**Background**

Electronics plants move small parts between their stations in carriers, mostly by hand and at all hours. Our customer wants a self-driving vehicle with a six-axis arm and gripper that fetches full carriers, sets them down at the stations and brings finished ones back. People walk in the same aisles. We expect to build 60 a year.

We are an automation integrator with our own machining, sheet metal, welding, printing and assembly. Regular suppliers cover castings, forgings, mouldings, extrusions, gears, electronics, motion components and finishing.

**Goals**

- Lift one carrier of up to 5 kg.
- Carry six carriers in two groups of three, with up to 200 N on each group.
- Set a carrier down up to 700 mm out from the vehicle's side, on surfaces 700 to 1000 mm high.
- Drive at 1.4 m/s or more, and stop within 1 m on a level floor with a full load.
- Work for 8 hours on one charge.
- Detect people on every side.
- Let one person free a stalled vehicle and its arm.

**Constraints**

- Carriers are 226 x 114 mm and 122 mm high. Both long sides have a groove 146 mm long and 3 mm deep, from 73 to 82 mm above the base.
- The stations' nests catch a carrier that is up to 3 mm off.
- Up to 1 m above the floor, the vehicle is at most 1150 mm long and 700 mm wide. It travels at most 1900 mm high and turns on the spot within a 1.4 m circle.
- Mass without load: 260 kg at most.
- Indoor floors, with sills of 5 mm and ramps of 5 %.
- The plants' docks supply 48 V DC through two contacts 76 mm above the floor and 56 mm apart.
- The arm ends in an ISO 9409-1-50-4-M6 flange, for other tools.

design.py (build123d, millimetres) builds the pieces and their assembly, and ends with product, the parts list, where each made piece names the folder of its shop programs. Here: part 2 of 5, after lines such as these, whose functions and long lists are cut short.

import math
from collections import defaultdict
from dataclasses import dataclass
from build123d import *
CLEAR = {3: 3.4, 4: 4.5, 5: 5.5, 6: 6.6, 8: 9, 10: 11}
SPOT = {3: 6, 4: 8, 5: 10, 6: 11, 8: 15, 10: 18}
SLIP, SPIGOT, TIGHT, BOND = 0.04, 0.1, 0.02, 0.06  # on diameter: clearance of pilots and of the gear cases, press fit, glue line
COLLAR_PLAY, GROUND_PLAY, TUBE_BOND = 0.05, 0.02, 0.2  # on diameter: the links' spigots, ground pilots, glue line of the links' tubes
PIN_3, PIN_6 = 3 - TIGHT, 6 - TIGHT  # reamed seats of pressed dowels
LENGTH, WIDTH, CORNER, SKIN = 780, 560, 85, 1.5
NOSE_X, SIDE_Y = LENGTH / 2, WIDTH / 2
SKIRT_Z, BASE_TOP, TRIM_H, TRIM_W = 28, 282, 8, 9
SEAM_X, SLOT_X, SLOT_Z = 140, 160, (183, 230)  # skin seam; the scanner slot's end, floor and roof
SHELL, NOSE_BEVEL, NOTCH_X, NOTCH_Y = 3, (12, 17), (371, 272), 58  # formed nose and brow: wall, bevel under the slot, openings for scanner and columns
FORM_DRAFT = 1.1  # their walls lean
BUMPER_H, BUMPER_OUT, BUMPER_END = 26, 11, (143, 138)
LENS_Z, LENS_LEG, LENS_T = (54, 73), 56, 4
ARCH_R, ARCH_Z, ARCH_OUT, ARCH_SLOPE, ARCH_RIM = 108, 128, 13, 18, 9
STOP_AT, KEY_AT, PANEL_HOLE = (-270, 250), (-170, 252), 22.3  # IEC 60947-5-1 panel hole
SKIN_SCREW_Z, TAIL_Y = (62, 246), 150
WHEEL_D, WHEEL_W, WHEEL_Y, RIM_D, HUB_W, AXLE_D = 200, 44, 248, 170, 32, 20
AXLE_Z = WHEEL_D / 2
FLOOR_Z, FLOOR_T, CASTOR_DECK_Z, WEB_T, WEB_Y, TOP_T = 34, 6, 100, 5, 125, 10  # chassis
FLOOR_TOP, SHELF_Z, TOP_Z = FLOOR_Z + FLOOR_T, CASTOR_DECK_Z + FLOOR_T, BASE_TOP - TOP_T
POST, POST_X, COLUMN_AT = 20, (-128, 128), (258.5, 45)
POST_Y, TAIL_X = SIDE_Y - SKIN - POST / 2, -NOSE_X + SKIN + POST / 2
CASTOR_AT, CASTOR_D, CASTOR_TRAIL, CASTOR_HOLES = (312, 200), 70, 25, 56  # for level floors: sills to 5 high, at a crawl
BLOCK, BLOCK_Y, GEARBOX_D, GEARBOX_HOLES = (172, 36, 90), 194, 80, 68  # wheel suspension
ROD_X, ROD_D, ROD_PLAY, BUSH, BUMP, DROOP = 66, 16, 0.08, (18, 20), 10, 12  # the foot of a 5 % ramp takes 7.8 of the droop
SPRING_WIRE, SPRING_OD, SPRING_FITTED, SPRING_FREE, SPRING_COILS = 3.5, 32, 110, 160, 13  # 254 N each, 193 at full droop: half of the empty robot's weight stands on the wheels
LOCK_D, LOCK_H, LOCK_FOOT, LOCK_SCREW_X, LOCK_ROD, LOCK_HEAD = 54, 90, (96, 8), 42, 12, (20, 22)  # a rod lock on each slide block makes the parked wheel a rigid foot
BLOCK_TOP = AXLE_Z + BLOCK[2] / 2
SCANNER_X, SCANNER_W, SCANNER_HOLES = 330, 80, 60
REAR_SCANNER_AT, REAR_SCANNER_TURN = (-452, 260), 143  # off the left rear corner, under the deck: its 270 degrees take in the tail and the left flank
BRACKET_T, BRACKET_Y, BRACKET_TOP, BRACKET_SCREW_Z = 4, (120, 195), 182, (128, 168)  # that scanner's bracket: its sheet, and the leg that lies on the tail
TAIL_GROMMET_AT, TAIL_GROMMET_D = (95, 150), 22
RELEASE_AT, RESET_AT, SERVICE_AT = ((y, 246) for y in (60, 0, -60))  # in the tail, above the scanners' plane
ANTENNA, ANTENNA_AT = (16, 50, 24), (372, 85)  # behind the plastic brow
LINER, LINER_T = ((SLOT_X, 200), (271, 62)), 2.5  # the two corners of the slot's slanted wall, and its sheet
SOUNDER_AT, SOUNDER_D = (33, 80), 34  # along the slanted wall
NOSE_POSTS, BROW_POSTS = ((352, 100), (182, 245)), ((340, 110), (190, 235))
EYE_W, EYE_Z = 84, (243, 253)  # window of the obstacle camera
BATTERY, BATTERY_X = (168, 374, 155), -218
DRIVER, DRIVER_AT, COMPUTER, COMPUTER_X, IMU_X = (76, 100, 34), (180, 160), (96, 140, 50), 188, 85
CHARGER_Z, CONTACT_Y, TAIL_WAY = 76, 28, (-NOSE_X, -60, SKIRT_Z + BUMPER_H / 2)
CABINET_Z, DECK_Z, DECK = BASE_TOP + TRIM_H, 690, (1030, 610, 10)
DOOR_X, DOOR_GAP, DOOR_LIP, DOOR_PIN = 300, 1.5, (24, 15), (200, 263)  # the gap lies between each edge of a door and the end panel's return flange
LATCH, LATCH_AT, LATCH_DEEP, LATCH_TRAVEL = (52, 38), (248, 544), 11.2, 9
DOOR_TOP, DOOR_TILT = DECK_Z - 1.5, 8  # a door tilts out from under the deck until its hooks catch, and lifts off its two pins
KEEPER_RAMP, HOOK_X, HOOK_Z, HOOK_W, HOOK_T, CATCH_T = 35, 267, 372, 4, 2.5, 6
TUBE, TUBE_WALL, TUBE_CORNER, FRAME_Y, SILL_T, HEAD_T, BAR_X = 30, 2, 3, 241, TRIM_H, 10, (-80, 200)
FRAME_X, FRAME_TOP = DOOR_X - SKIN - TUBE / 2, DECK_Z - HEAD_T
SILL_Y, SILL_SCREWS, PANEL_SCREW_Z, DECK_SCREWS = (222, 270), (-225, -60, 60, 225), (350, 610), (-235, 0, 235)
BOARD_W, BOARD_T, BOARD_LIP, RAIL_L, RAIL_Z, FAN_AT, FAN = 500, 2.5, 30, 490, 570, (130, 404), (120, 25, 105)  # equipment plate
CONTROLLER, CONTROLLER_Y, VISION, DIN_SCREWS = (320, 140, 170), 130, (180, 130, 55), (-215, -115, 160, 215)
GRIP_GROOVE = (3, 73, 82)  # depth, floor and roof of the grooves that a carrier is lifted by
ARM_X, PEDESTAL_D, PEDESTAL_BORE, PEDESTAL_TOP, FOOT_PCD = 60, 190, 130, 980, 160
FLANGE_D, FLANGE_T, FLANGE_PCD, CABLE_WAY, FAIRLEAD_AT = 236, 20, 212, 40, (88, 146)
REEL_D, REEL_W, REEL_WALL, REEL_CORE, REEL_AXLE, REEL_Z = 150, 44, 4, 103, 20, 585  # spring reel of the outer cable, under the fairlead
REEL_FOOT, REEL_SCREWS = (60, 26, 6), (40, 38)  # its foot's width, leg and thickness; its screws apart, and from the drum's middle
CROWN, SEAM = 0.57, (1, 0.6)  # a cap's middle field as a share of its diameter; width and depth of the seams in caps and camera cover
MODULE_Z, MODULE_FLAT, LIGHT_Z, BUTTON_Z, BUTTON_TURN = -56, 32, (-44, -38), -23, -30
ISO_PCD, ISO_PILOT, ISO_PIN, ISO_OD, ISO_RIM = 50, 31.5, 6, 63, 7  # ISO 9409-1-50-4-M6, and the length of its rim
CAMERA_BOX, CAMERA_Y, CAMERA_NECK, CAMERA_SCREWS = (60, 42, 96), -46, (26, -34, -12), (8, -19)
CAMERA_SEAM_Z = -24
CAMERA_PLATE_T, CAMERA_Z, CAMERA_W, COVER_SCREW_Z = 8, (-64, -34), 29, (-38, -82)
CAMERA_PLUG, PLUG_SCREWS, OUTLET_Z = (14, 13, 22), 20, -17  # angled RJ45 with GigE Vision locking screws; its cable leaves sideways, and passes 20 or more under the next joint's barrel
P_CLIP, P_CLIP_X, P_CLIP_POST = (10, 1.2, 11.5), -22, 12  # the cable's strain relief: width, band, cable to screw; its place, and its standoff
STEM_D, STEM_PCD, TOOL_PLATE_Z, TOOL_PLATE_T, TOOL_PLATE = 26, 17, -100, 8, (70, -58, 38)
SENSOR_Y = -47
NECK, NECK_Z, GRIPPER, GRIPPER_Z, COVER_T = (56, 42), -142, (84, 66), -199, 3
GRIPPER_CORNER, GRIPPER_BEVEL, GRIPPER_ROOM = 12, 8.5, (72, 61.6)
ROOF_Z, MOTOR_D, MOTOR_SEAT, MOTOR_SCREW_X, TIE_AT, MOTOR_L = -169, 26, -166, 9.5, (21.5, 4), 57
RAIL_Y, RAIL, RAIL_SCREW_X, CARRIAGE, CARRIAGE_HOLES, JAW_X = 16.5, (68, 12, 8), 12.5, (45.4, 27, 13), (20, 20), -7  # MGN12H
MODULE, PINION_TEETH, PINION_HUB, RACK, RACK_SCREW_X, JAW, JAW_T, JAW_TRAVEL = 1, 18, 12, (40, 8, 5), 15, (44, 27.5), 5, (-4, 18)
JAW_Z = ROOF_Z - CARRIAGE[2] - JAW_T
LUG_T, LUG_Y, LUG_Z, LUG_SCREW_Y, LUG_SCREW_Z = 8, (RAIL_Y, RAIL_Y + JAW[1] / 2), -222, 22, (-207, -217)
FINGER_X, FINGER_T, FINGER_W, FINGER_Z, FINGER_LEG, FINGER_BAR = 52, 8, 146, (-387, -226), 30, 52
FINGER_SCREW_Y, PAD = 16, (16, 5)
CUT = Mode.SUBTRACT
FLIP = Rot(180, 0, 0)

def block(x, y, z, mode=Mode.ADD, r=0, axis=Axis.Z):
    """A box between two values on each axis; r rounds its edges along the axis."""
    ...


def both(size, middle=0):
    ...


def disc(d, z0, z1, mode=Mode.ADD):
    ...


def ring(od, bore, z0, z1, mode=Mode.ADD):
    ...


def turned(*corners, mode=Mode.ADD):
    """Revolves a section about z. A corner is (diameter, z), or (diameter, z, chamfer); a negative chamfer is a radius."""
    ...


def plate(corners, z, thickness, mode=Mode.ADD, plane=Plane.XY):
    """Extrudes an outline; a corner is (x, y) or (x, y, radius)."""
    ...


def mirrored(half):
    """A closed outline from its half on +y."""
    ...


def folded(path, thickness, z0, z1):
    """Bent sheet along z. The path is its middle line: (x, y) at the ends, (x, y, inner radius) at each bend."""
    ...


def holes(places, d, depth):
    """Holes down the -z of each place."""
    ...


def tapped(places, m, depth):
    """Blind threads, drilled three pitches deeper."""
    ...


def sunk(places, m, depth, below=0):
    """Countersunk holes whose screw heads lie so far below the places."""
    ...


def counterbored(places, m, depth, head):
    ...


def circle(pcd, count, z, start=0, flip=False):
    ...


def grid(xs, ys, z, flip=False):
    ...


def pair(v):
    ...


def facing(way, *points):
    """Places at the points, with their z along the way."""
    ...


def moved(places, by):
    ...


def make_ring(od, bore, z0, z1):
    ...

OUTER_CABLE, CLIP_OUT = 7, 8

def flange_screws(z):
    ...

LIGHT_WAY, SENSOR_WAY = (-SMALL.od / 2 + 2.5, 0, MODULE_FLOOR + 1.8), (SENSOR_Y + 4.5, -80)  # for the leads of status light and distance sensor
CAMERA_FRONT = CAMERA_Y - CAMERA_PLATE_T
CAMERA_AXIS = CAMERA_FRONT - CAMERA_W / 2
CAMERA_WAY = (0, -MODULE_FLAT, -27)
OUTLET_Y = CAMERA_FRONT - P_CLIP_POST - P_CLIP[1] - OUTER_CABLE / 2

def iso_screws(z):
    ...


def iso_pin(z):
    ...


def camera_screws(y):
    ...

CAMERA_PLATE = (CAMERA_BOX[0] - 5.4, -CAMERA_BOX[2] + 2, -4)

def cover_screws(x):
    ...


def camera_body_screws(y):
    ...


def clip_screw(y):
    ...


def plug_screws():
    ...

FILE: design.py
def make_camera_bracket():
    with BuildPart() as bracket:
        block(both(CAMERA_PLATE[0]), (CAMERA_FRONT, CAMERA_Y), CAMERA_PLATE[1:], r=3, axis=Axis.Y)
        block(both(CAMERA_NECK[0]), (CAMERA_Y, -MODULE_FLAT), CAMERA_NECK[1:], r=3, axis=Axis.Y)
        holes(camera_screws(CAMERA_FRONT), CLEAR[4], 30)
        holes(facing((0, 1, 0), CAMERA_WAY), 6.5, 30)
        sunk(camera_body_screws(CAMERA_Y), 3, CAMERA_PLATE_T)
        tapped(cover_screws(CAMERA_PLATE[0] / 2), 3, 7)
        holes(clip_screw(CAMERA_FRONT), 4, CAMERA_PLATE_T)
    return bracket.part


def make_camera():
    with BuildPart() as camera:
        block(both(CAMERA_W), (CAMERA_FRONT - CAMERA_W, CAMERA_FRONT), CAMERA_Z, r=2)
        with Locations((0, CAMERA_AXIS, 0)):
            turned((0, CAMERA_Z[0]), (22, CAMERA_Z[0]), (22, CAMERA_Z[0] - 5), (27, CAMERA_Z[0] - 5), (27, CAMERA_Z[0] - 28), (22, CAMERA_Z[0] - 28), (20, CAMERA_Z[0] - 25), (0, CAMERA_Z[0] - 26))
        holes(camera_body_screws(CAMERA_FRONT), 3, 6)
        block(both(12), both(8.2, OUTLET_Y), (CAMERA_Z[1] - 8.5, CAMERA_Z[1]), CUT)
        holes(plug_screws(), 2, 5)
    return camera.part


def make_camera_plug():
    """With its two locking screws as one piece"""
    (w, deep, high), low = CAMERA_PLUG, CAMERA_Z[1]
    with BuildPart() as plug:
        block(both(11.8), both(8, OUTLET_Y), (low - 8, low))
        block(both(PLUG_SCREWS + 6), both(deep, OUTLET_Y), (low, low + 6), r=2)
        block(both(w), both(deep, OUTLET_Y), (low, low + high), r=2, axis=Axis.Y)
        with Locations(*facing((-1, 0, 0), (0, OUTLET_Y, OUTLET_Z))):
            disc(OUTER_CABLE + 2, 0, w + 1)
        with Locations(*plug_screws()):
            turned((0, -3.5), (2, -3.5), (2, 6), (5, 6), (5, 11, 0.5), (0, 11))
    return plug.part


def make_cable_clip():
    """A P-clip drawn shut, on z = 0; the cable runs along y."""
    w, t, screw = P_CLIP
    with BuildPart() as clip:
        block((0, screw + w / 2), both(w), (0, 2 * t), r=2)
        with Locations(Pos(0, 0, OUTER_CABLE / 2 + t) * Rot(90, 0, 0)):
            ring(OUTER_CABLE + 2 * t, OUTER_CABLE, *both(w))
            disc(OUTER_CABLE, *both(w), CUT)
        holes([Pos(screw, 0, 2 * t)], 4.4, 2 * t)
    return clip.part


def make_camera_cover():
    """It slides on over the plugged and clamped cable, which enters the open slot in its far side."""
    w, deep, high = CAMERA_BOX
    with BuildPart() as cover:
        block(both(w), (CAMERA_Y - deep, CAMERA_Y), (-1 - high, -1))
        fillet(cover.edges().filter_by(Axis.Z).group_by(Axis.Y)[0], 8)
        fillet([e for f in cover.faces().filter_by(Plane.XY) for e in f.edges() if e.center().Y < CAMERA_Y - 1], 2)
        block(both(w + 2), (CAMERA_Y - deep - 1, CAMERA_Y), both(SEAM[0], CAMERA_SEAM_Z), CUT)
        with BuildSketch(Plane.XY.offset(CAMERA_SEAM_Z)) as waist:
            with Locations((0, CAMERA_Y)):
                Rectangle(w - 2 * SEAM[1], deep - SEAM[1], align=(Align.CENTER, Align.MAX))
            fillet(waist.vertices().group_by(Axis.Y)[0], 8 - SEAM[1])
        extrude(amount=SEAM[0] / 2, both=True)
        block(both(w - 5), (CAMERA_Y - deep + 2.5, CAMERA_Y + 10), (1.5 - high, -3.5), CUT, r=5.5)
        holes([Pos(0, CAMERA_AXIS, 3 - high)], 26, 5)
        block((-w / 2, 3 - w / 2), (OUTLET_Y - OUTER_CABLE / 2 - 0.5, CAMERA_Y + 10), both(OUTER_CABLE + 1, OUTLET_Z), CUT, r=3.5, axis=Axis.X)
        holes(cover_screws(w / 2), CLEAR[3], 3)
        with Locations(*cover_screws(CAMERA_PLATE[0] / 2)):
            ring(7, CLEAR[3], 0, 1)
    return cover.part


def stem_screws(z):
    return circle(STEM_PCD, 4, z, 45, True)


def make_tool_adapter():
    flange = MODULE_Z - 7
    with BuildPart() as adapter:
        turned((8, MODULE_Z + 4), (ISO_PILOT - SLIP, MODULE_Z + 4, 0.5), (ISO_PILOT - SLIP, MODULE_Z), (ISO_OD, MODULE_Z), (ISO_OD, flange, 1), (STEM_D, flange, -3), (STEM_D, TOOL_PLATE_Z, 0.5), (8, TOOL_PLATE_Z))
        holes(iso_screws(flange), CLEAR[6], 7)
        holes(iso_pin(flange), ISO_PIN + TIGHT, 7)
        tapped(stem_screws(TOOL_PLATE_Z), 4, 10)
        holes(facing((0, -1, 0), (0, -STEM_D / 2, SENSOR_WAY[1])), 5.5, STEM_D / 2)
    return adapter.part


TOOL_PLATE_LOW = TOOL_PLATE_Z - TOOL_PLATE_T


def sensor_screws(z):
    return grid(pair(10), [SENSOR_Y], z, True)


def tie_screws(z):
    return [Pos(s * TIE_AT[0], s * TIE_AT[1], z) * FLIP for s in (-1, 1)]


def make_tool_plate():
    with BuildPart() as part:
        block(both(TOOL_PLATE[0]), TOOL_PLATE[1:], (TOOL_PLATE_LOW, TOOL_PLATE_Z), r=18)
        holes([Pos(0, y, TOOL_PLATE_Z) for y in (0, SENSOR_WAY[0])], 6.5, TOOL_PLATE_T)
        sunk(stem_screws(TOOL_PLATE_LOW), 4, TOOL_PLATE_T)
        holes(tie_screws(TOOL_PLATE_LOW), 5, TOOL_PLATE_T)
        holes(sensor_screws(TOOL_PLATE_LOW), 3, TOOL_PLATE_T)
    return part.part


def make_distance_sensor():
    with BuildPart() as sensor:
        block(both(30), both(15, SENSOR_Y), (TOOL_PLATE_LOW - 10, TOOL_PLATE_LOW), r=3)
        counterbored(sensor_screws(TOOL_PLATE_LOW - 10), 3, 10, 3)
        holes([Pos(0, SENSOR_Y, TOOL_PLATE_LOW - 9.5)], 8, 1)
    return sensor.part


def make_gripper_neck():
    with BuildPart() as neck:
        block(both(NECK[0]), both(NECK[1]), (NECK_Z, TOOL_PLATE_LOW), r=8)
        holes([Pos(0, 0, TOOL_PLATE_LOW)], MOTOR_D + 2, TOOL_PLATE_LOW - NECK_Z)
        holes(tie_screws(NECK_Z), CLEAR[5], TOOL_PLATE_LOW - NECK_Z)
    return neck.part


def rail_screws(z):
    return grid(pair(RAIL_SCREW_X), pair(RAIL_Y), z)


def motor_screws(z):
    return grid(pair(MOTOR_SCREW_X), [0], z, True)


def gripper_cover_screws(z):
    return grid(pair(GRIPPER[0] / 2 - 3.6), pair(9), z, True)


TIE_SEAT, RAIL_SEAT = TOOL_PLATE_Z - 1 - 60, ROOF_Z - 7 + 25


def make_gripper_housing():
    with BuildPart() as part:
        block(both(GRIPPER[0]), both(GRIPPER[1]), (GRIPPER_Z, NECK_Z), r=GRIPPER_CORNER)
        chamfer(part.edges().group_by(Axis.Z)[-1], GRIPPER_BEVEL)
        block(both(GRIPPER_ROOM[0]), both(GRIPPER_ROOM[1]), (GRIPPER_Z, ROOF_Z), CUT, r=4.2)
        holes([Pos(0, 0, NECK_Z)], MOTOR_D + 1, NECK_Z - MOTOR_SEAT)
        holes([Pos(0, 0, NECK_Z)], 10, NECK_Z - ROOF_Z)
        sunk(motor_screws(ROOF_Z), 3, MOTOR_SEAT - ROOF_Z)
        counterbored(tie_screws(ROOF_Z), 5, NECK_Z - ROOF_Z, TIE_SEAT - ROOF_Z)
        counterbored(rail_screws(NECK_Z), 4, NECK_Z - ROOF_Z, NECK_Z - RAIL_SEAT)
        tapped(gripper_cover_screws(GRIPPER_Z), 3, 7)
        holes(facing((1, 0, 0), (GRIPPER[0] / 2, 0, PINION_SET_Z)), CLEAR[3], 8)  # for the pinion's set screw
    return part.part


def make_gripper_cover():
    with BuildPart() as cover:
        block(both(GRIPPER[0]), both(GRIPPER[1]), (GRIPPER_Z - COVER_T, GRIPPER_Z), r=GRIPPER_CORNER)
        for s in (-1, 1):
            block((s * (LUG_FACE - LUG_T + JAW_TRAVEL[0] - 1), s * (LUG_FACE + JAW_TRAVEL[1] + 1)), (s * (LUG_Y[0] - 0.5), s * 40), (GRIPPER_Z - COVER_T, GRIPPER_Z), CUT)
        sunk(gripper_cover_screws(GRIPPER_Z - COVER_T), 3, COVER_T)
    return cover.part


def make_gripper_motor():
    with BuildPart() as motor:
        turned((5.2, MOTOR_SEAT - 1.5), (9.9, MOTOR_SEAT - 1.5), (9.9, MOTOR_SEAT), (MOTOR_D, MOTOR_SEAT), (MOTOR_D, MOTOR_SEAT + 26), (MOTOR_D - 2, MOTOR_SEAT + 26), (MOTOR_D - 2, MOTOR_SEAT + MOTOR_L, 1), (0, MOTOR_SEAT + MOTOR_L),
               (0, MOTOR_SEAT + 6), (5.2, MOTOR_SEAT + 6))
        holes(motor_screws(MOTOR_SEAT), 3, 6)
    return motor.part


RACK_Z = (JAW_Z - RACK[2], JAW_Z)
PINION_SET_Z = RACK_Z[0] - 3


def make_gripper_motor_shaft():
    with BuildPart() as shaft:
        disc(5 - TIGHT, PINION_SET_Z - 3, MOTOR_SEAT + 5.8)
        block((2, 3), both(6), (PINION_SET_Z - 3, JAW_Z), CUT)
    return shaft.part


BACKLASH, PRESSURE = 0.08, math.radians(20)


def make_pinion():
    pitch = MODULE * PINION_TEETH / 2
    base, tip, root = pitch * math.cos(PRESSURE), pitch + MODULE, pitch - 1.25 * MODULE
    involute = lambda a: math.tan(a) - a
    half = lambda r: (math.pi * MODULE / 2 - BACKLASH) / (2 * pitch) + involute(PRESSURE) - involute(math.acos(min(base / r, 1)))
    flank = [base + (tip - base) * k / 4 for k in range(5)]
    at = lambda r, a: (r * math.cos(a), r * math.sin(a))
    with BuildPart() as pinion:
        with BuildSketch(Plane.XY.offset(RACK_Z[0])):
            Circle(root)
            with BuildLine() as tooth:
                for s in (-1, 1):
                    Spline(*[at(r, s * half(r)) for r in flank])
                    Line(at(root - 0.3, s * half(base)), at(base, s * half(base)))
                Line(at(tip, -half(tip)), at(tip, half(tip)))
                Line(at(root - 0.3, -half(base)), at(root - 0.3, half(base)))
            one = make_face(tooth.edges(), mode=Mode.PRIVATE)
            with PolarLocations(0, PINION_TEETH):
                add(one)
        extrude(amount=RACK[2] - 0.5)
        disc(PINION_HUB, PINION_SET_Z - 3, RACK_Z[0])
        holes([Pos(0, 0, JAW_Z)], 5, 20)
        holes(facing((1, 0, 0), (PINION_HUB / 2, 0, PINION_SET_Z)), 3, 5)
    return pinion.part


def make_guide_rail():
    with BuildPart() as rail:
        block(both(RAIL[0]), both(RAIL[1], RAIL_Y), (ROOF_Z - RAIL[2], ROOF_Z))
        holes(grid(pair(RAIL_SCREW_X), [RAIL_Y], ROOF_Z), 4, RAIL[2])
    return rail.part


def carriage_screws(z):
    return grid(both(CARRIAGE_HOLES[0], JAW_X), both(CARRIAGE_HOLES[1], RAIL_Y), z, True)


def make_guide_carriage():
    with BuildPart() as carriage:
        block(both(CARRIAGE[0], JAW_X), both(CARRIAGE[1], RAIL_Y), (ROOF_Z - CARRIAGE[2], ROOF_Z - 3), r=1.5)
        block(both(CARRIAGE[0], JAW_X), both(RAIL[1] + 0.1, RAIL_Y), (ROOF_Z - RAIL[2] - 0.1, ROOF_Z), CUT)
        holes(carriage_screws(ROOF_Z - CARRIAGE[2]), 3, 4)
    return carriage.part


RACK_PITCH_Y = MODULE * PINION_TEETH / 2
LUG_FACE = JAW_X + JAW[0] / 2


def rack_screws(z):
    return grid(both(2 * RACK_SCREW_X, JAW_X), [RACK_PITCH_Y + 4.1], z, True)


def lug_screws(x):
    return facing((1, 0, 0), *[(x, LUG_SCREW_Y, z) for z in LUG_SCREW_Z])


def make_jaw():
    with BuildPart() as jaw:
        block(both(JAW[0], JAW_X), both(JAW[1], RAIL_Y), (JAW_Z, JAW_Z + JAW_T))
        block((LUG_FACE - LUG_T, LUG_FACE), LUG_Y, (LUG_Z, JAW_Z))
        sunk(carriage_screws(JAW_Z), 3, JAW_T)
        holes(rack_screws(JAW_Z), 3, JAW_T)
        holes(lug_screws(LUG_FACE), 4, LUG_T)
    return jaw.part


def make_rack():
    tip, root, step = RACK_PITCH_Y - MODULE, RACK_PITCH_Y + 1.25 * MODULE, math.pi * MODULE
    half = lambda y: step / 4 + BACKLASH / 2 - (y - RACK_PITCH_Y) * math.tan(PRESSURE)
    with BuildPart() as rack:
        block(both(RACK[0], JAW_X), (tip, tip + RACK[1]), RACK_Z)
        with Locations(*[((k + 0.5) * step, 0, 0) for k in range(-10, 5)]):
            plate([(-half(tip - 0.2), tip - 0.2), (half(tip - 0.2), tip - 0.2), (half(root), root), (-half(root), root)], RACK_Z[0], RACK[2], CUT)
        holes(rack_screws(RACK_Z[0]), CLEAR[3], RACK[2])
    return rack.part


FINGER_ARM_Z = (FINGER_Z[1] - 9, FINGER_Z[1])


def finger_screws(x):
    return facing((1, 0, 0), *[(x, y, sum(FINGER_ARM_Z) / 2) for y in pair(FINGER_SCREW_Y)])


def make_finger_arm():
    low, top = FINGER_ARM_Z
    with BuildPart() as arm:
        plate([(LUG_FACE, low), (FINGER_X, low), (FINGER_X, top), (LUG_FACE + 8, top), (LUG_FACE + 8, GRIPPER_Z - COVER_T - 1), (LUG_FACE, GRIPPER_Z - COVER_T - 1)], -26, 52, plane=Plane.XZ)
        holes(lug_screws(LUG_FACE + 8), CLEAR[4], 8)
        tapped(finger_screws(FINGER_X), 4, 10)
    return arm.part


def pad_screws(z):
    return grid([FINGER_X + FINGER_T / 2], [s * ((FINGER_W - FINGER_LEG) / 2 + y) for s in (-1, 1) for y in pair(8)], z, True)


def make_finger_frame():
    low, top = FINGER_Z
    y, inner, bar, across = FINGER_W / 2, FINGER_W / 2 - FINGER_LEG, top - FINGER_BAR, (FINGER_X, FINGER_X + FINGER_T)
    with BuildPart() as frame:
        half = [(y, top, 4), (y, low), (inner, low), (inner, bar, 5)]
        plate([*half, *[(-c[0], *c[1:]) for c in half[::-1]]], FINGER_X, FINGER_T, plane=Plane.YZ)
        for middle in (-46, 0, 46):
            block(across, both(37, middle), (bar + 8, top - 14), CUT, r=4, axis=Axis.X)
        for s in (-1, 1):
            for k in range(3):
                block(across, both(FINGER_LEG - 12, s * (y + inner) / 2), (bar - 32 * k - 25, bar - 32 * k), CUT, r=4, axis=Axis.X)
        holes(finger_screws(across[1]), CLEAR[4], FINGER_T)
        tapped(pad_screws(low), 3, 7)
    return frame.part


def make_finger_pad():
    """Its lip stands 7 inside the finger and hooks into the load's groove, whose flared ends meet the lip's bevels and centre the load."""
    lip, w, bevel = FINGER_T - PAD[0] + 1, FINGER_LEG / 2, GRIP_GROOVE[0]
    with BuildPart() as pad:
        plate(mirrored([(lip, w - bevel), (lip + bevel, w), (FINGER_T + 1, w, 2)]), -PAD[1], PAD[1])
        sunk(grid([FINGER_T / 2], pair(8), -PAD[1], True), 3, PAD[1])
    return pad.part


# ---- Base: welded chassis
DECK_FRONT, DECK_REAR = (POST_X[1] + WEB_T / 2, NOSE_X - 12), (TAIL_X + POST / 2, POST_X[0] - WEB_T / 2)
POST_IN = POST_Y - POST / 2


def rod_places(z, flip=False):
    return grid(pair(ROD_X), pair(BLOCK_Y), z, flip)


def unit_screws(x, y, size, z):
    """The four corner screws of a flanged box whose flanges stand out along y."""
    return grid(both(size[0] - 24, x), both(size[1] + 14, y), z)


def castor_screws(x, z):
    return [p for y in pair(CASTOR_AT[1]) for p in grid(both(CASTOR_HOLES, x), both(CASTOR_HOLES, y), z)]


def imu_screws(z):
    return grid([IMU_X], pair(24), z)


def make_floor_plate():
    x0, x1, side, bay = POST_X[0] - POST / 2, POST_X[1] + POST / 2, SIDE_Y - SKIN - SHELL - 0.5, WHEEL_Y - WHEEL_W / 2 - 6
    with BuildPart() as floor:
        plate(mirrored([(x0, side), (-110, side), (-110, bay, 8), (110, bay, 8), (110, side), (x1, side)]), FLOOR_Z, FLOOR_T)
        holes(rod_places(FLOOR_Z, True), CLEAR[6], FLOOR_T)  # the rods are set to their block before the screws are tightened
        holes(imu_screws(FLOOR_TOP), 4, FLOOR_T)
    return floor.part


def make_bulkhead():
    with BuildPart() as wall:
        block(both(WEB_T), both(2 * POST_IN), (FLOOR_TOP, TOP_Z - 2))
        for y in (-165, 0, 165):
            block(both(WEB_T), both(130, y), (SHELF_Z + 20, TOP_Z - 34), CUT, r=15, axis=Axis.X)
    return wall.part


def scanner_screws(z):
    return grid(both(SCANNER_HOLES, SCANNER_X), both(SCANNER_HOLES), z, True)


def spread(points, z, flip=False):
    return [p for x, y in points for p in grid([x], pair(y), z, flip)]


def make_front_castor_deck():
    x0, x1 = DECK_FRONT
    with BuildPart() as deck:
        plate(mirrored([(x0, POST_IN - 1), (x1, POST_IN - 1, 70)]), CASTOR_DECK_Z, FLOOR_T)
        sunk(castor_screws(CASTOR_AT[0], SHELF_Z), 6, FLOOR_T)
        holes(scanner_screws(CASTOR_DECK_Z), CLEAR[5], FLOOR_T)
        holes(spread(NOSE_POSTS, SHELF_Z), 5, FLOOR_T)
        holes([p for y in pair(DRIVER_AT[1]) for p in unit_screws(DRIVER_AT[0], y, DRIVER, SHELF_Z)] + unit_screws(COMPUTER_X, 0, COMPUTER, SHELF_Z), 4, FLOOR_T)
    return deck.part


def make_rear_castor_deck():
    x0, x1 = DECK_REAR
    with BuildPart() as deck:
        plate(mirrored([(x0, POST_IN - 1, 70), (x1, POST_IN - 1)]), CASTOR_DECK_Z, FLOOR_T)
        sunk(castor_screws(-CASTOR_AT[0], SHELF_Z), 6, FLOOR_T)
        holes(unit_screws(BATTERY_X, 0, BATTERY, SHELF_Z), 5, FLOOR_T)
    return deck.part


def make_web():
    with BuildPart() as web:
        plate([(0, FLOOR_TOP + 1), (20, FLOOR_TOP + 1), (200, CASTOR_DECK_Z - 20), (200, CASTOR_DECK_Z), (0, CASTOR_DECK_Z)], -WEB_T / 2, WEB_T, plane=Plane.XZ)
    return web.part


def make_side_post():
    with BuildPart() as post:
        block(both(POST), both(POST), (FLOOR_TOP, TOP_Z))
        tapped([Pos(0, 0, TOP_Z)], 8, 16)
        tapped(facing((0, 1, 0), *[(0, POST / 2, z) for z in SKIN_SCREW_Z]), 4, 9)
    return post.part


TAIL_SCREW_Z = (SKIN_SCREW_Z[0] + 20, SKIN_SCREW_Z[1])


def bracket_screws(x, y=TAIL_Y - POST / 2):
    return facing((-1, 0, 0), *[(x, y, z) for z in BRACKET_SCREW_Z])


def make_tail_post():
    with BuildPart() as post:
        block(both(POST), both(2 * POST), (CASTOR_D + 2, TOP_Z))
        tapped([Pos(0, 0, TOP_Z)], 8, 16)
        tapped(facing((-1, 0, 0), *[(-POST / 2, y, z) for y in pair(POST / 2) for z in TAIL_SCREW_Z]), 4, 9)
        tapped(bracket_screws(-POST / 2, -POST / 2), 6, 12)
    return post.part


SLOT_MID = sum(SLOT_Z) / 2


def make_front_column():
    with BuildPart() as post:
        block(both(POST), both(POST), (SHELF_Z, TOP_Z))
        tapped([Pos(0, 0, TOP_Z)], 8, 16)
        tapped(facing((1, 0, 0), (POST / 2, 0, SLOT_MID)), 4, 9)
    return post.part


def post_tops(z):
    return spread([(POST_X[0], POST_Y), (POST_X[1], POST_Y), (TAIL_X, TAIL_Y), COLUMN_AT], z)


def top_screws():
    """Into the posts, the guide rods and the locks' rods."""
    return post_tops(BASE_TOP) + rod_places(BASE_TOP) + spread([(0, BLOCK_Y)], BASE_TOP)


def sill_screws(z):
    return grid(SILL_SCREWS[::3], pair(FRAME_Y), z) + grid([0], pair(FRAME_Y), z)


def board_screws(z, xs=pair(190), flip=False):
    return grid(xs, [BOARD_LIP - 11], z, flip)


def make_top_plate():
    front, rear, side, step = NOSE_X - SHELL - 1, -NOSE_X + SKIN + 0.5, SIDE_Y - SKIN - 0.5, SEAM_X - 1
    with BuildPart() as top:
        plate(mirrored([(rear, side, CORNER - 2), (step, side), (step, SIDE_Y - SHELL - 1), (front, SIDE_Y - SHELL - 1, CORNER - 4)]), TOP_Z, TOP_T)
        for x in ((-340, -170), (-130, 110), (150, 235)):
            block(x, (-165, -70) if x[0] > 0 else (-165, -20), (TOP_Z, BASE_TOP), CUT, r=15)
        block((-340, -190), (55, 190), (TOP_Z, BASE_TOP), CUT, r=15)
        block((-115, 115), (70, 165), (TOP_Z, BASE_TOP), CUT, r=15)
        block((285, 360), both(150), (TOP_Z, BASE_TOP), CUT, r=15)
        sunk(top_screws(), 8, TOP_T)
        holes(sill_screws(BASE_TOP), 8, TOP_T)
        holes(spread(BROW_POSTS, BASE_TOP), 5, TOP_T)
        holes(board_screws(BASE_TOP) + unit_screws(0, CONTROLLER_Y, CONTROLLER, BASE_TOP), 6, TOP_T)
    return top.part


# ---- Base: wheel drive and suspension, drawn for the +y side
BLOCK_FACE = BLOCK_Y + BLOCK[1] / 2
GEARBOX_FLANGE = BLOCK_FACE + 8
HUB_Y = both(HUB_W, WHEEL_Y)
AXLE = Pos(0, 0, AXLE_Z) * Rot(-90, 0, 0)  # z of this frame is the product's y


def gearbox_screws(y):
    return [AXLE * p for p in grid(both(GEARBOX_HOLES), both(GEARBOX_HOLES), y)]


def lock_screws(z):
    return grid(pair(LOCK_SCREW_X), [BLOCK_Y], z)


def make_slide_block():
    with BuildPart() as part:
        block(both(BLOCK[0]), both(BLOCK[1], BLOCK_Y), both(BLOCK[2], AXLE_Z), r=4, axis=Axis.Y)
        holes([AXLE * Pos(0, 0, BLOCK_FACE)], GEARBOX_D, BLOCK[1])
        tapped(gearbox_screws(BLOCK_FACE), 6, 14)
        holes(grid(pair(ROD_X), [BLOCK_Y], BLOCK_TOP), BUSH[0], BLOCK[2])
        tapped(lock_screws(BLOCK_TOP), 5, 10)
    return part.part

def make_suspension_lock():
    """Springs clamp it on its rod, and its coil frees it."""
    foot, top = BLOCK_TOP + LOCK_FOOT[1], BLOCK_TOP + LOCK_H
    with BuildPart() as lock:
        block(both(LOCK_FOOT[0]), both(BLOCK[1], BLOCK_Y), (BLOCK_TOP, foot), r=4)
        with Locations((0, BLOCK_Y)):
            turned((0, BLOCK_TOP), (LOCK_D, BLOCK_TOP), (LOCK_D, top, 2), (0, top))
        holes([Pos(0, BLOCK_Y, top)], LOCK_ROD + COLLAR_PLAY, LOCK_H - 3)
        holes(lock_screws(foot), CLEAR[5], LOCK_FOOT[1])
    return lock.part


def make_lock_rod():
    tip, neck = BLOCK_TOP + BUMP + 5, TOP_Z - LOCK_HEAD[1]
    with BuildPart() as rod:
        with Locations((0, BLOCK_Y)):
            turned((0, tip), (LOCK_ROD, tip, 1), (LOCK_ROD, neck), (LOCK_HEAD[0], neck), (LOCK_HEAD[0], TOP_Z, 0.5), (0, TOP_Z))
        holes([Pos(0, BLOCK_Y, TOP_Z)], 8, 16)
    return rod.part


def make_guide_bush():
    return make_ring(BUSH[0], ROD_D, 0, BUSH[1])


def make_guide_rod():
    stop, seat, d = BLOCK_TOP + BUMP, BLOCK_TOP + SPRING_FITTED, ROD_D - ROD_PLAY
    with BuildPart() as rod:
        turned((0, FLOOR_TOP), (d, FLOOR_TOP, 1), (d, stop), (22, stop), (22, seat), (34, seat), (34, seat + 6, 0.5), (22, seat + 6), (22, TOP_Z, 0.5), (0, TOP_Z))
        tapped([Pos(0, 0, FLOOR_TOP) * FLIP], 6, 12)
        tapped([Pos(0, 0, TOP_Z)], 8, 16)
    return rod.part


def make_wheel_spring():
    return make_ring(SPRING_OD, SPRING_OD - 2 * SPRING_WIRE, 0, SPRING_FITTED)


def make_droop_buffer():
    return make_ring(30, ROD_D, FLOOR_TOP, BLOCK_TOP - BLOCK[2] - DROOP)


def make_wheel_motor():
    with BuildPart() as motor:
        with Locations(AXLE):
            turned((0, 140), (GEARBOX_D - 0.05, 140, 2), (GEARBOX_D - 0.05, BLOCK_FACE), (60, BLOCK_FACE), (60, GEARBOX_FLANGE + 4), (26.2, GEARBOX_FLANGE + 4), (26.2, 196), (0, 196))
        block(both(86), (BLOCK_FACE, GEARBOX_FLANGE), both(86, AXLE_Z), r=6, axis=Axis.Y)
        block(both(60), (44, 140), both(60, AXLE_Z), r=8, axis=Axis.Y)
        block(both(56), (18, 44), both(56, AXLE_Z), r=12, axis=Axis.Y)
        holes([AXLE * Pos(0, 0, GEARBOX_FLANGE + 4)], 26.2, GEARBOX_FLANGE + 4 - 196)
        counterbored(gearbox_screws(GEARBOX_FLANGE), 6, 8, 2)
    return motor.part


WHEEL_KEY = (6, 28, 3.5, 2.8)  # DIN 6885 A: width, length, depth in shaft and hub


def make_wheel_motor_shaft():
    with BuildPart() as shaft:
        with Locations(AXLE):
            turned((0, 196.2), (26, 196.2), (26, HUB_Y[0]), (AXLE_D, HUB_Y[0]), (AXLE_D, HUB_Y[1] - 0.5, 0.8), (0, HUB_Y[1] - 0.5))
        holes([AXLE * Pos(0, 0, HUB_Y[1])], 8, 18)
        block(both(WHEEL_KEY[0]), both(WHEEL_KEY[1], WHEEL_Y), (AXLE_Z + AXLE_D / 2 - WHEEL_KEY[2], AXLE_Z + AXLE_D), CUT, r=2.9)
    return shaft.part


def make_wheel_key():
    low = AXLE_Z + AXLE_D / 2 - WHEEL_KEY[2]
    with BuildPart() as key:
        block(both(WHEEL_KEY[0]), both(WHEEL_KEY[1], WHEEL_Y), (low, low + WHEEL_KEY[0]), r=2.9)
    return key.part


def make_wheel_hub():
    """Axis along z, keyway on +x."""
    w, hub, inside = WHEEL_W / 2, HUB_W / 2, RIM_D - 14
    with BuildPart() as part:
        turned((AXLE_D, -hub, 0.5), (inside, -hub, -2), (inside, -w), (RIM_D - BOND, -w, 1), (RIM_D - BOND, w, 1), (inside, w), (inside, hub, -2), (AXLE_D, hub, 0.5))
        block((0, AXLE_D / 2 + WHEEL_KEY[3]), both(WHEEL_KEY[0]), (-hub, hub), CUT)
    return part.part


def make_tyre():
    with BuildPart() as tyre:
        turned((RIM_D, -WHEEL_W / 2), (WHEEL_D, -WHEEL_W / 2, -4), (WHEEL_D, WHEEL_W / 2, -4), (RIM_D, WHEEL_W / 2))
    return tyre.part


def make_wheel_washer():
    return make_ring(30, 8.4, 0, 2.5)


def make_castor_plate():
    with BuildPart() as part:
        block(both(74), both(74), (CASTOR_DECK_Z - 8, CASTOR_DECK_Z), r=8)
        disc(24, CASTOR_DECK_Z - 19, CASTOR_DECK_Z - 8)
        disc(36, CASTOR_DECK_Z - 19, CASTOR_DECK_Z - 15)
        holes(grid(both(CASTOR_HOLES), both(CASTOR_HOLES), CASTOR_DECK_Z), 6, 8)
    return part.part


def make_castor_fork():
    top, axle = CASTOR_DECK_Z - 8.1, CASTOR_D / 2
    with BuildPart() as fork:
        disc(62, CASTOR_D + 4, top)
        plate([(-22, CASTOR_D + 4), (CASTOR_TRAIL - 6, axle - 16, 12), (CASTOR_TRAIL + 16, axle - 10, 12), (26, CASTOR_D + 4)], -7, 14, plane=Plane.XZ)
        disc(24.2, CASTOR_DECK_Z - 19, top, CUT)
        disc(36.2, CASTOR_DECK_Z - 19.1, CASTOR_DECK_Z - 14.9, CUT)
        holes(facing((0, 1, 0), (CASTOR_TRAIL, 8, axle)), 12.1, 16)
    return fork.part


def make_castor_wheels():
    """Axis along z."""
    with BuildPart() as wheels:
        half = [(12, 7.1), (24, 7.1), (24, 8), (CASTOR_D, 8, -3), (CASTOR_D, 26, -3), (52, 26), (50, 23), (18, 23), (18, 26), (0, 26)]
        turned(*half, *[(c[0], -c[1], *c[2:]) for c in half[::-1]])
    return wheels.part


# ---- Base: skins
def skin_screws(s, y):
    return facing((0, s, 0), *[(x, s * y, z) for x in POST_X for z in SKIN_SCREW_Z])


def tail_screws(ys, x=-NOSE_X):
    return facing((-1, 0, 0), *[(x, y, z) for y in ys for z in TAIL_SCREW_Z])


def skin_path(s):
    x, y = -NOSE_X + SKIN / 2, s * (SIDE_Y - SKIN / 2)
    return [(SEAM_X - 0.5, y), (x, y, CORNER - SKIN), (x, s * (TAIL_Y + 0.5))]


def arch(r, low):
    return [(-r, low), (r, low), (r, ARCH_Z + r, r - 0.5), (-r, ARCH_Z + r, r - 0.5)]


def lamp_ways(sx, sy):
    """Where the leads of a corner light and of the bumper pass the skin."""
    return facing((0, sy, 0), *[(sx * (NOSE_X - CORNER - 40), sy * SIDE_Y, z) for z in (sum(LENS_Z) / 2, SKIRT_Z + BUMPER_H / 2)])


def side_skin(s):
    with BuildPart() as skin:
        folded(skin_path(s), SKIN, SKIRT_Z, BASE_TOP)
        plate(arch(ARCH_R + 0.5, 0), -s * SIDE_Y - 5, 10, CUT, Plane.XZ)
        holes(skin_screws(s, SIDE_Y) + tail_screws([s * (TAIL_Y + POST / 2)]), CLEAR[4], SKIN)
        holes(facing((0, s, 0), *[(x, s * SIDE_Y, z) for x, z in ((STOP_AT, KEY_AT) if s < 0 else (STOP_AT,))]), PANEL_HOLE, SKIN)
        holes(lamp_ways(-1, s), 5, SKIN)
    return skin.part


def make_right_skin():
    return side_skin(-1)


def make_left_skin():
    return side_skin(1)


def charger_screws(x):
    return facing((-1, 0, 0), *[(x, y, CHARGER_Z) for y in pair(66)])


def in_the_tail(at):
    return Location(Plane((-NOSE_X, *at), x_dir=(0, -1, 0), z_dir=(-1, 0, 0)))


def make_tail_panel():
    """The tail is."""
    with BuildPart() as panel:
        block((-NOSE_X, SKIN - NOSE_X), both(2 * TAIL_Y - 1), (SKIRT_Z, BASE_TOP))
        block((-NOSE_X, SKIN - NOSE_X), both(111), both(25, CHARGER_Z), CUT, r=3, axis=Axis.X)
        holes(tail_screws(pair(TAIL_Y - POST / 2)) + charger_screws(-NOSE_X), CLEAR[4], SKIN)
        holes(facing((-1, 0, 0), TAIL_WAY), 5, SKIN)
        holes(bracket_screws(-NOSE_X), CLEAR[6], SKIN)
        holes([in_the_tail(TAIL_GROMMET_AT)], TAIL_GROMMET_D, SKIN)
        holes([in_the_tail(at) for at in (RELEASE_AT, RESET_AT, SERVICE_AT)], PANEL_HOLE, SKIN)
    return panel.part


def contact_screws(x, ys):
    return facing((-1, 0, 0), *[(x, y + dy, CHARGER_Z) for y in ys for dy in pair(13)])


def make_charging_block():
    x = SKIN - NOSE_X
    with BuildPart() as part:
        block((x, x + 16), both(146), both(32, CHARGER_Z), r=3, axis=Axis.X)
        block((x - 4, x), both(110), both(24, CHARGER_Z), r=3, axis=Axis.X)
        holes(charger_screws(x), 4, 12)
        holes(contact_screws(x - 4, pair(CONTACT_Y)), 3, 8)
    return part.part


def make_charging_contact():
    with BuildPart() as part:
        block((SKIN - NOSE_X - 6, SKIN - NOSE_X - 4), both(40), both(18, CHARGER_Z), r=2, axis=Axis.X)
        sunk(contact_screws(SKIN - NOSE_X - 6, [0]), 3, 2)
    return part.part


def arch_body(r, z0):
    """The wheel cover's bulge, outward along z from the skin's inner face; y is up."""
    with BuildPart() as bulge:
        for z, radius in ((z0, r), (z0 + SKIN + ARCH_OUT, r - ARCH_SLOPE)):
            with BuildSketch(Plane.XY.offset(z)):
                with BuildLine():
                    ThreePointArc((radius, ARCH_Z), (0, ARCH_Z + radius), (-radius, ARCH_Z))
                    Polyline((-radius, ARCH_Z), (-radius, 50 - radius), (radius, 50 - radius), (radius, ARCH_Z))
                make_face()
        loft(ruled=True)
    return bulge.part


def arch_room():
    return arch_body(ARCH_R - 1, -SHELL)


def make_wheel_cover():
    with BuildPart() as cover:
        add(arch_body(ARCH_R, 0))
        block(both(2 * (ARCH_R + ARCH_RIM)), (0, ARCH_Z + ARCH_R + ARCH_RIM), (-SHELL, 0))
        add(arch_room(), mode=CUT)
        split(bisect_by=Plane.XZ.offset(-SKIRT_Z), keep=Keep.BOTTOM)
    return cover.part


def nose_body(*rows):
    """The nose's outline at each (height, inset), run on behind the seam."""
    with BuildPart() as body:
        for z, inset in rows:
            with BuildSketch(Plane.XY.offset(z)) as outline:
                Polygon(*mirrored([(SEAM_X - 100 + inset, SIDE_Y - inset), (NOSE_X - inset, SIDE_Y - inset)]), align=None)
                fillet(outline.vertices().group_by(Axis.X)[-1], CORNER - inset)
        loft(ruled=True)
    return body.part


def nose_row(z, inset=0):
    return z, inset + (z - LENS_Z[0]) * math.tan(math.radians(FORM_DRAFT))


def brow_row(z, inset=0):
    return z, inset + (BASE_TOP - z) * math.tan(math.radians(FORM_DRAFT))


def nose_room():
    return nose_body(nose_row(SKIRT_Z - 8, SHELL), nose_row(SLOT_Z[0] - NOSE_BEVEL[1] - 1, SHELL), (SLOT_Z[0] - SHELL, NOSE_BEVEL[0] + 1.5))


def make_nose():
    with BuildPart() as nose:
        add(nose_body(nose_row(SKIRT_Z), nose_row(SLOT_Z[0] - NOSE_BEVEL[1]), (SLOT_Z[0], NOSE_BEVEL[0])))
        add(nose_room(), mode=CUT)
        split(bisect_by=Plane.YZ.offset(SEAM_X + 0.5))
        block((0, NOTCH_X[0]), both(2 * NOTCH_Y), (SLOT_Z[0] - 10, SLOT_Z[0]), CUT, r=6)
        holes(spread(NOSE_POSTS, SLOT_Z[0]), CLEAR[5], SHELL)
        holes(moved(lamp_ways(1, 1) + lamp_ways(1, -1), 1), 5, SHELL + 2)
    return nose.part


def brow_room():
    return nose_body(brow_row(SLOT_Z[1] + SHELL, SHELL), brow_row(BASE_TOP + 8, SHELL))


def make_brow():
    with BuildPart() as brow:
        add(nose_body(brow_row(SLOT_Z[1]), brow_row(BASE_TOP - 0.5)))
        fillet(brow.edges().group_by(Axis.Z)[0].filter_by(lambda e: e.center().X > SEAM_X - 20), SHELL + 1)
        add(brow_room(), mode=CUT)
        split(bisect_by=Plane.YZ.offset(SEAM_X + 0.5))
        block((0, NOTCH_X[1]), both(2 * NOTCH_Y), (SLOT_Z[1], SLOT_Z[1] + 10), CUT, r=6)
        block((NOSE_X - 10, NOSE_X), both(EYE_W), EYE_Z, CUT, r=4.5, axis=Axis.X)
        holes(spread(BROW_POSTS, SLOT_Z[1], True), CLEAR[5], SHELL)
    return brow.part


def make_obstacle_camera():
    with BuildPart() as camera:
        block((NOSE_X - SHELL - 22, NOSE_X - SHELL - 1.2), both(EYE_W + 12), (SLOT_Z[1] + SHELL, EYE_Z[1] + 6))
        block((NOSE_X - SHELL - 1.2, NOSE_X - 1), both(EYE_W - 0.6), (EYE_Z[0] + 0.3, EYE_Z[1] - 0.3), r=4.4, axis=Axis.X)
    return camera.part


def liner_path():
    (x0, y0), (x1, y1) = LINER
    return mirrored([(SEAM_X + 0.5, SIDE_Y - LINER_T / 2), (x0, SIDE_Y - LINER_T / 2, LINER_T), (x0, y0, LINER_T), (x1 - LINER_T / 2, y1, LINER_T)])


def sounder_places():
    a, b = (Vector(p[0], -p[1], SLOT_MID) for p in liner_path()[2:4])
    along = (b - a).normalized()
    out = Vector(along.Y, -along.X, 0)
    return facing(out, *[a + along * s + out * (LINER_T / 2) for s in SOUNDER_AT])


def liner_screws():
    return facing((1, 0, 0), *[(LINER[1][0], y, SLOT_MID) for y in pair(COLUMN_AT[1])])


def make_slot_liner():
    with BuildPart() as liner:
        folded(liner_path(), LINER_T, SLOT_Z[0] + 0.4, SLOT_Z[1] - 0.4)
        holes(sounder_places(), SOUNDER_D, LINER_T)
        holes(liner_screws(), CLEAR[4], LINER_T)
    return liner.part


def make_sounder():
    with BuildPart() as sounder:
        turned((0, -24), (SOUNDER_D - 0.4, -24), (SOUNDER_D - 0.4, 0), (42, 0), (42, 3, 1), (34, 3), (30, 1.5), (0, 2.5))
    return sounder.part


def make_sounder_nut():
    return make_ring(41, SOUNDER_D - 0.4, -LINER_T - 5, -LINER_T)


def make_laser_scanner():
    with BuildPart() as scanner:
        block(both(SCANNER_W, SCANNER_X), both(SCANNER_W + 24), (SHELF_Z, SLOT_Z[0] + 1), r=10)
        holes(scanner_screws(SHELF_Z), 5, 12)
    return scanner.part


def make_scanner_window():
    with BuildPart() as window:
        turned((0, SLOT_Z[0] + 1), (66, SLOT_Z[0] + 1), (76, SLOT_Z[1] - 6), (76, SLOT_Z[1] - 2, 1), (0, SLOT_Z[1] - 2))
    return window.part


REAR_SCANNER = Pos(*REAR_SCANNER_AT) * Rot(0, 0, REAR_SCANNER_TURN) * Pos(-SCANNER_X, 0, 0)  # from the front scanner's place to the rear one's
ACROSS = Location(Plane.XZ)  # a section drawn in x, y stands in the product's x, z


def rear_scanner_screws():
    return [REAR_SCANNER * p for p in scanner_screws(SHELF_Z - BRACKET_T)]


def bracket_path():
    x, z = -NOSE_X - BRACKET_T / 2, SHELF_Z - BRACKET_T / 2
    return [(x, BRACKET_TOP), (x, z, BRACKET_T), (REAR_SCANNER_AT[0] - SCANNER_W, z)]


def make_scanner_bracket():
    """Drawn with z across the base and y up; the shelf follows the scanner's outline."""
    (near, far), edge = BRACKET_Y, -NOSE_X - 2 * BRACKET_T - 2
    inner, outer, rear = (tuple(point(REAR_SCANNER, SCANNER_X + u * SCANNER_W / 2, v * (SCANNER_W / 2 + 12), 0))[:2] for u, v in ((1, 1), (1, -1), (-0.6, -1)))
    with BuildPart() as outline:
        plate([(-NOSE_X, near), (-NOSE_X, far), (edge, far), (edge, rear[1], 4), (*outer, 10), (*inner, 10), (edge - 20, near, 10)], 0, BRACKET_TOP)
    with BuildPart() as bracket:
        folded(bracket_path(), BRACKET_T, -near, -WIDTH)
        add(ACROSS.inverse() * outline.part, mode=Mode.INTERSECT)
        holes([ACROSS.inverse() * p for p in bracket_screws(-NOSE_X - BRACKET_T)], CLEAR[6], BRACKET_T)
        holes([ACROSS.inverse() * p for p in rear_scanner_screws()], CLEAR[5], BRACKET_T)
    return bracket.part


def bumper(corners):
    """A safety edge that runs clockwise along the skins."""
    points = [Vector(x, y, SKIRT_Z) for x, y in corners]
    along = (points[1] - points[0]).normalized()
    with BuildPart() as strip:
        with BuildLine() as path:
            FilletPolyline(*points, radius=CORNER) if len(points) > 2 else Line(*points)
        with BuildSketch(Plane(points[0], x_dir=(-along.Y, along.X, 0), z_dir=along)) as section:
            Rectangle(BUMPER_OUT, BUMPER_H - 0.5, align=(Align.MIN, Align.MIN))
            fillet(section.vertices().group_by(Axis.X)[-1], 8)
        sweep(path=path.wire())
    return strip.part


def make_front_bumper():
    return bumper(mirrored([(BUMPER_END[0], SIDE_Y), (NOSE_X, SIDE_Y)]))


def make_rear_bumper():
    """One to each side skin, so that the skin comes off with it."""
    return bumper([(BUMPER_END[1], SIDE_Y), (NOSE_X, SIDE_Y), (NOSE_X, TAIL_Y + 0.5)])


def make_tail_bumper():
    return bumper(mirrored([(NOSE_X, TAIL_Y - 0.5)]))


def make_cover_bumper():
    """On the flat face of a wheel cover."""
    x, y = ARCH_R - ARCH_SLOPE, SIDE_Y + ARCH_OUT
    return bumper([(-x, y), (x, y)])


def corner_path(out, leg):
    """Round the corner at +x, +y, so far outside the skin."""
    return [(NOSE_X - CORNER - leg, SIDE_Y + out), (NOSE_X + out, SIDE_Y + out), (NOSE_X + out, SIDE_Y - CORNER - leg)]


def corner_strip(inner, outer, leg, z):
    a, b, c = corner_path((inner + outer) / 2, leg)
    with BuildPart() as strip:
        folded([a, (*b, CORNER + inner), c], outer - inner, *z)
    return strip.part


CORNER_AT = Vector(NOSE_X - CORNER, SIDE_Y - CORNER, 0)
STRIP_Z = both(8, sum(LENS_Z) / 2)


def make_corner_lens():
    x, y, (low, top) = CORNER_AT.X - LENS_LEG, CORNER_AT.Y - LENS_LEG, LENS_Z
    with BuildPart() as lens:
        add(corner_strip(0, LENS_T, LENS_LEG, LENS_Z))
        add(corner_strip(-1, 2, LENS_LEG - 10, (STRIP_Z[0] - 0.5, STRIP_Z[1] + 0.5)), mode=CUT)
        plate([(x, low), (x + 7, top), (x, top)], -SIDE_Y - 10, 20, CUT, Plane.XZ)
        plate([(y, low), (y + 7, top), (y, top)], NOSE_X - 10, 20, CUT, Plane.YZ)
    return lens.part


def make_light_strip():
    return corner_strip(0, 1.6, LENS_LEG - 12, STRIP_Z)


def make_base_trim():
    with BuildPart() as trim:
        block(both(LENGTH), both(WIDTH), (BASE_TOP, CABINET_Z), r=CORNER)
        block(both(LENGTH - 2 * TRIM_W), both(WIDTH - 2 * TRIM_W), (BASE_TOP, CABINET_Z), CUT, r=CORNER - TRIM_W)
    return trim.part


def make_stop_button():
    """Panel face on z = 0."""
    with BuildPart() as button:
        turned((0, -12), (22, -12), (22, 1), (30, 1), (30, 9), (20, 9), (20, 15), (38, 15), (40, 24, -4), (0, 27))
    return button.part


def make_stop_label():
    with BuildPart() as label:
        block((-27, 37), both(48), (0, 1), r=2)
        disc(PANEL_HOLE, 0, 1, CUT)
    return label.part


def make_contact_block():
    with BuildPart() as part:
        block(both(30), both(38), (-SKIN - 42, -SKIN), r=2)
        disc(22, -12.5, -SKIN, CUT)
    return part.part


def make_key_switch():
    with BuildPart() as switch:
        turned((0, -12), (22, -12), (22, 0), (40, 0), (40, 1), (30, 1), (30, 8, 1.5), (20, 8), (20, 12, 1), (0, 12))
        block(both(2), both(9), (9, 12), CUT)
    return switch.part


def make_release_switch():
    """Drawn in its middle position, with the handle as one piece with the head"""
    with BuildPart() as switch:
        turned((0, -12), (22, -12), (22, 0), (30, 0), (30, 9, 1.5), (23, 9), (23, 12), (0, 12))
        block(both(7), both(28), (12, 25), r=3)
    return switch.part


def make_reset_button():
    with BuildPart() as button:
        turned((0, -12), (22, -12), (22, 0), (30, 0), (30, 8, 1.5), (23, 8), (23, 6), (0, 6))
    return button.part


def make_service_socket():
    with BuildPart() as port:
        turned((0, -24), (22, -24), (22, 0), (30, 0), (30, 8, 1.5), (0, 8))
        block(both(12), both(10), (-6, 8), CUT)
    return port.part


def make_service_nut():
    return make_ring(30, 22, -SKIN - 6, -SKIN)


def make_antenna():
    with BuildPart() as antenna:
        block(both(ANTENNA[0]), both(ANTENNA[1]), (0, ANTENNA[2]), r=3)
    return antenna.part


def flanged_box(size, m, plugs=3):
    """A cased unit on z = 0, with a flange on each y side and sockets on top."""
    w, deep, high = size
    with BuildPart() as unit:
        block(both(w), both(deep), (0, high - 5), r=3, axis=Axis.Y)
        block(both(w), both(deep + 26), (0, 3), r=3)
        for k in range(plugs):
            block(both(14), both(deep / 5, (k - (plugs - 1) / 2) * deep / 3.5), (high - 5, high))
        holes(unit_screws(0, 0, size, 3), CLEAR[m], 3)
    return unit.part


def make_battery():
    return flanged_box(BATTERY, 5)


def make_wheel_driver():
    return flanged_box(DRIVER, 4)


def make_base_computer():
    return flanged_box(COMPUTER, 4)


def make_arm_controller():
    return flanged_box(CONTROLLER, 6)


def make_vision_computer():
    return flanged_box(VISION, 4)


def make_inertial_unit():
    with BuildPart() as unit:
        block(both(30, IMU_X), both(36), (FLOOR_TOP, FLOOR_TOP + 18), r=3)
        block(both(30, IMU_X), both(60), (FLOOR_TOP, FLOOR_TOP + 3), r=3)
        holes(imu_screws(FLOOR_TOP + 3), CLEAR[4], 3)
    return unit.part


# ---- Cabinet
FRAME_END, FRAME_SIDE = FRAME_X + TUBE / 2, FRAME_Y + TUBE / 2
PAWL_DEEP, SLIDER_X, SLIDER_POST = LATCH_DEEP + 0.1, (-11, 20), (-10, 8)


def square_tube(length):
    with BuildPart() as tube:
        block(both(TUBE), both(TUBE), (0, length), r=TUBE_CORNER)
        block(both(TUBE - 2 * TUBE_WALL), both(TUBE - 2 * TUBE_WALL), (0, length), CUT, r=TUBE_CORNER - TUBE_WALL)
    return tube.part


def make_frame_post():
    with BuildPart() as post:
        add(square_tube(FRAME_TOP - CABINET_Z))
        holes(facing((1, 0, 0), *[(TUBE / 2, 0, z - CABINET_Z) for z in PANEL_SCREW_Z]), CLEAR[5], TUBE_WALL)
        holes(facing((-1, 0, 0), *[(-TUBE / 2, 0, z - CABINET_Z) for z in PANEL_SCREW_Z]), SPOT[5], TUBE_WALL)
    return post.part


def make_frame_rail():
    with BuildPart() as rail:
        add(square_tube(2 * FRAME_X - TUBE))
        holes(facing((1, 0, 0), (TUBE / 2, 0, FRAME_X - TUBE / 2)), 5, TUBE_WALL + 1)  # vent
    return rail.part


def make_frame_bar():
    with BuildPart() as bar:
        block(both(POST), both(2 * FRAME_Y - TUBE), (FRAME_TOP - TUBE, FRAME_TOP))
        tapped(board_screws(FRAME_TOP - TUBE, [0], True), 6, 12)
    return bar.part


def make_frame_sill():
    with BuildPart() as sill:
        block(both(2 * FRAME_END - 1), SILL_Y, (BASE_TOP, CABINET_Z))
        holes([p for p in sill_screws(CABINET_Z) if p.position.Y > 0], CLEAR[8], SILL_T)
        holes(grid(pair(DOOR_PIN[0]), [DOOR_PIN[1]], CABINET_Z), PIN_6, SILL_T)
    return sill.part


def deck_screws(z):
    return grid(DECK_SCREWS, pair(FRAME_Y - 30), z)


REEL = Location(Plane((FAIRLEAD_AT[0] + (REEL_CORE + OUTER_CABLE) / 2, FAIRLEAD_AT[1], REEL_Z), x_dir=(1, 0, 0), z_dir=(0, -1, 0)))  # y of this frame is up
SLIP_RING = (22, REEL_W / 2 + REEL_FOOT[2] + 16)  # diameter and end


def reel_screws(z):
    """In the reel's frame, at the product's height z."""
    return facing((0, -1, 0), *[(x, z - REEL_Z, REEL_SCREWS[1]) for x in both(REEL_SCREWS[0])])


def make_cable_reel():
    """Case, axle, slip ring and foot; the cable leaves the drum straight up to the fairlead."""
    (w, leg, t), half, room, top = REEL_FOOT, REEL_W / 2, REEL_D - 2 * REEL_WALL, FRAME_TOP - REEL_Z
    inner = half - REEL_WALL
    with BuildPart() as case:
        turned((0, -half), (REEL_AXLE + 10, -half), (REEL_AXLE + 10, -inner), (REEL_AXLE, -inner), (REEL_AXLE, inner), (room, inner), (room, -half), (REEL_D, -half), (REEL_D, half, 2), (0, half))
        block(both(12, -(REEL_CORE + OUTER_CABLE) / 2), (0, REEL_D), both(2 * inner - 6), CUT, r=4, axis=Axis.Y)
        block(both(w), (-w / 2, top), (half, half + t))
        block(both(w), (top - t, top), (half, half + leg))
        disc(SLIP_RING[0], half, SLIP_RING[1])
        holes(reel_screws(FRAME_TOP - t), CLEAR[5], t)
    return case.part


def make_reel_drum():
    bore, rim, half = REEL_AXLE + SPIGOT, REEL_D - 2 * REEL_WALL - 2, REEL_W / 2 - REEL_WALL - SPIGOT
    with BuildPart() as drum:
        turned((bore, -half), (rim, -half), (rim, 3 - half), (REEL_CORE, 3 - half), (REEL_CORE, half - 3), (rim, half - 3), (rim, half), (bore, half))
    return drum.part


def make_frame_head():
    z = (FRAME_TOP, DECK_Z)
    with BuildPart() as head:
        block(both(2 * FRAME_END - 1), both(2 * FRAME_SIDE), z, r=3)
        block((-262, BAR_X[0] - 22), both(380), z, CUT, r=20)
        for s in (-1, 1):
            block((-45, 165), (s * 126, s * 190), z, CUT, r=10)
        block((BAR_X[1] + 22, 268), both(380), z, CUT, r=15)
        holes([Pos(ARM_X, 0, DECK_Z)], 100, HEAD_T)
        holes(flange_screws(DECK_Z), 10, HEAD_T)
        holes(deck_screws(DECK_Z), 8, HEAD_T)
        holes([REEL * p for p in reel_screws(FRAME_TOP)], 5, HEAD_T)
        holes([p for p in tray_screws_on_deck(DECK_Z) if p.position.X < FRAME_END], CLEAR[8], HEAD_T)
    return head.part


def make_latch_keeper():
    """A fork on the post's outer face. The ramp of its outer prong pushes the pawl back as the door shuts, and the longer inner prong stops it."""
    x, y, slot = FRAME_END - 3, FRAME_SIDE, both(4, SIDE_Y - PAWL_DEEP - 1.5)
    tip, top = x - 14, SIDE_Y - SKIN - 1
    ramp = (top - slot[1] - 0.5) * math.tan(math.radians(KEEPER_RAMP))
    with BuildPart() as keeper:
        plate([(x, y), (x, top), (tip + ramp, top), (tip, slot[1] + 0.5), (tip, slot[1]), (x - 7, slot[1]), (x - 7, slot[0]), (tip - 5.5, slot[0]), (tip - 5.5, y)], -2, 4)
    return keeper.part


def hook_reach():
    """Where the finger of the door's hook lies when the door is tilted: y of its face, z of its middle."""
    a, y, z = math.radians(DOOR_TILT), FRAME_SIDE + 1.5 + HOOK_W - SIDE_Y, HOOK_Z - CABINET_Z
    return SIDE_Y + y * math.cos(a) + (z + HOOK_T / 2) * math.sin(a), CABINET_Z + z * math.cos(a) - y * math.sin(a)


def make_door_hook():
    """On the door's inner face; it meets the catch when the door is tilted, and is lifted over it."""
    x, y, face = HOOK_X, FRAME_SIDE + 1.5, SIDE_Y - SKIN
    with BuildPart() as hook:
        plate([(x - 32, face), (x - 32, face - 4), (x - 6, y, 2), (x + 7, y), (x + 7, y + HOOK_W), (x, y + HOOK_W), (x, face)], -HOOK_T / 2, HOOK_T)
    return hook.part
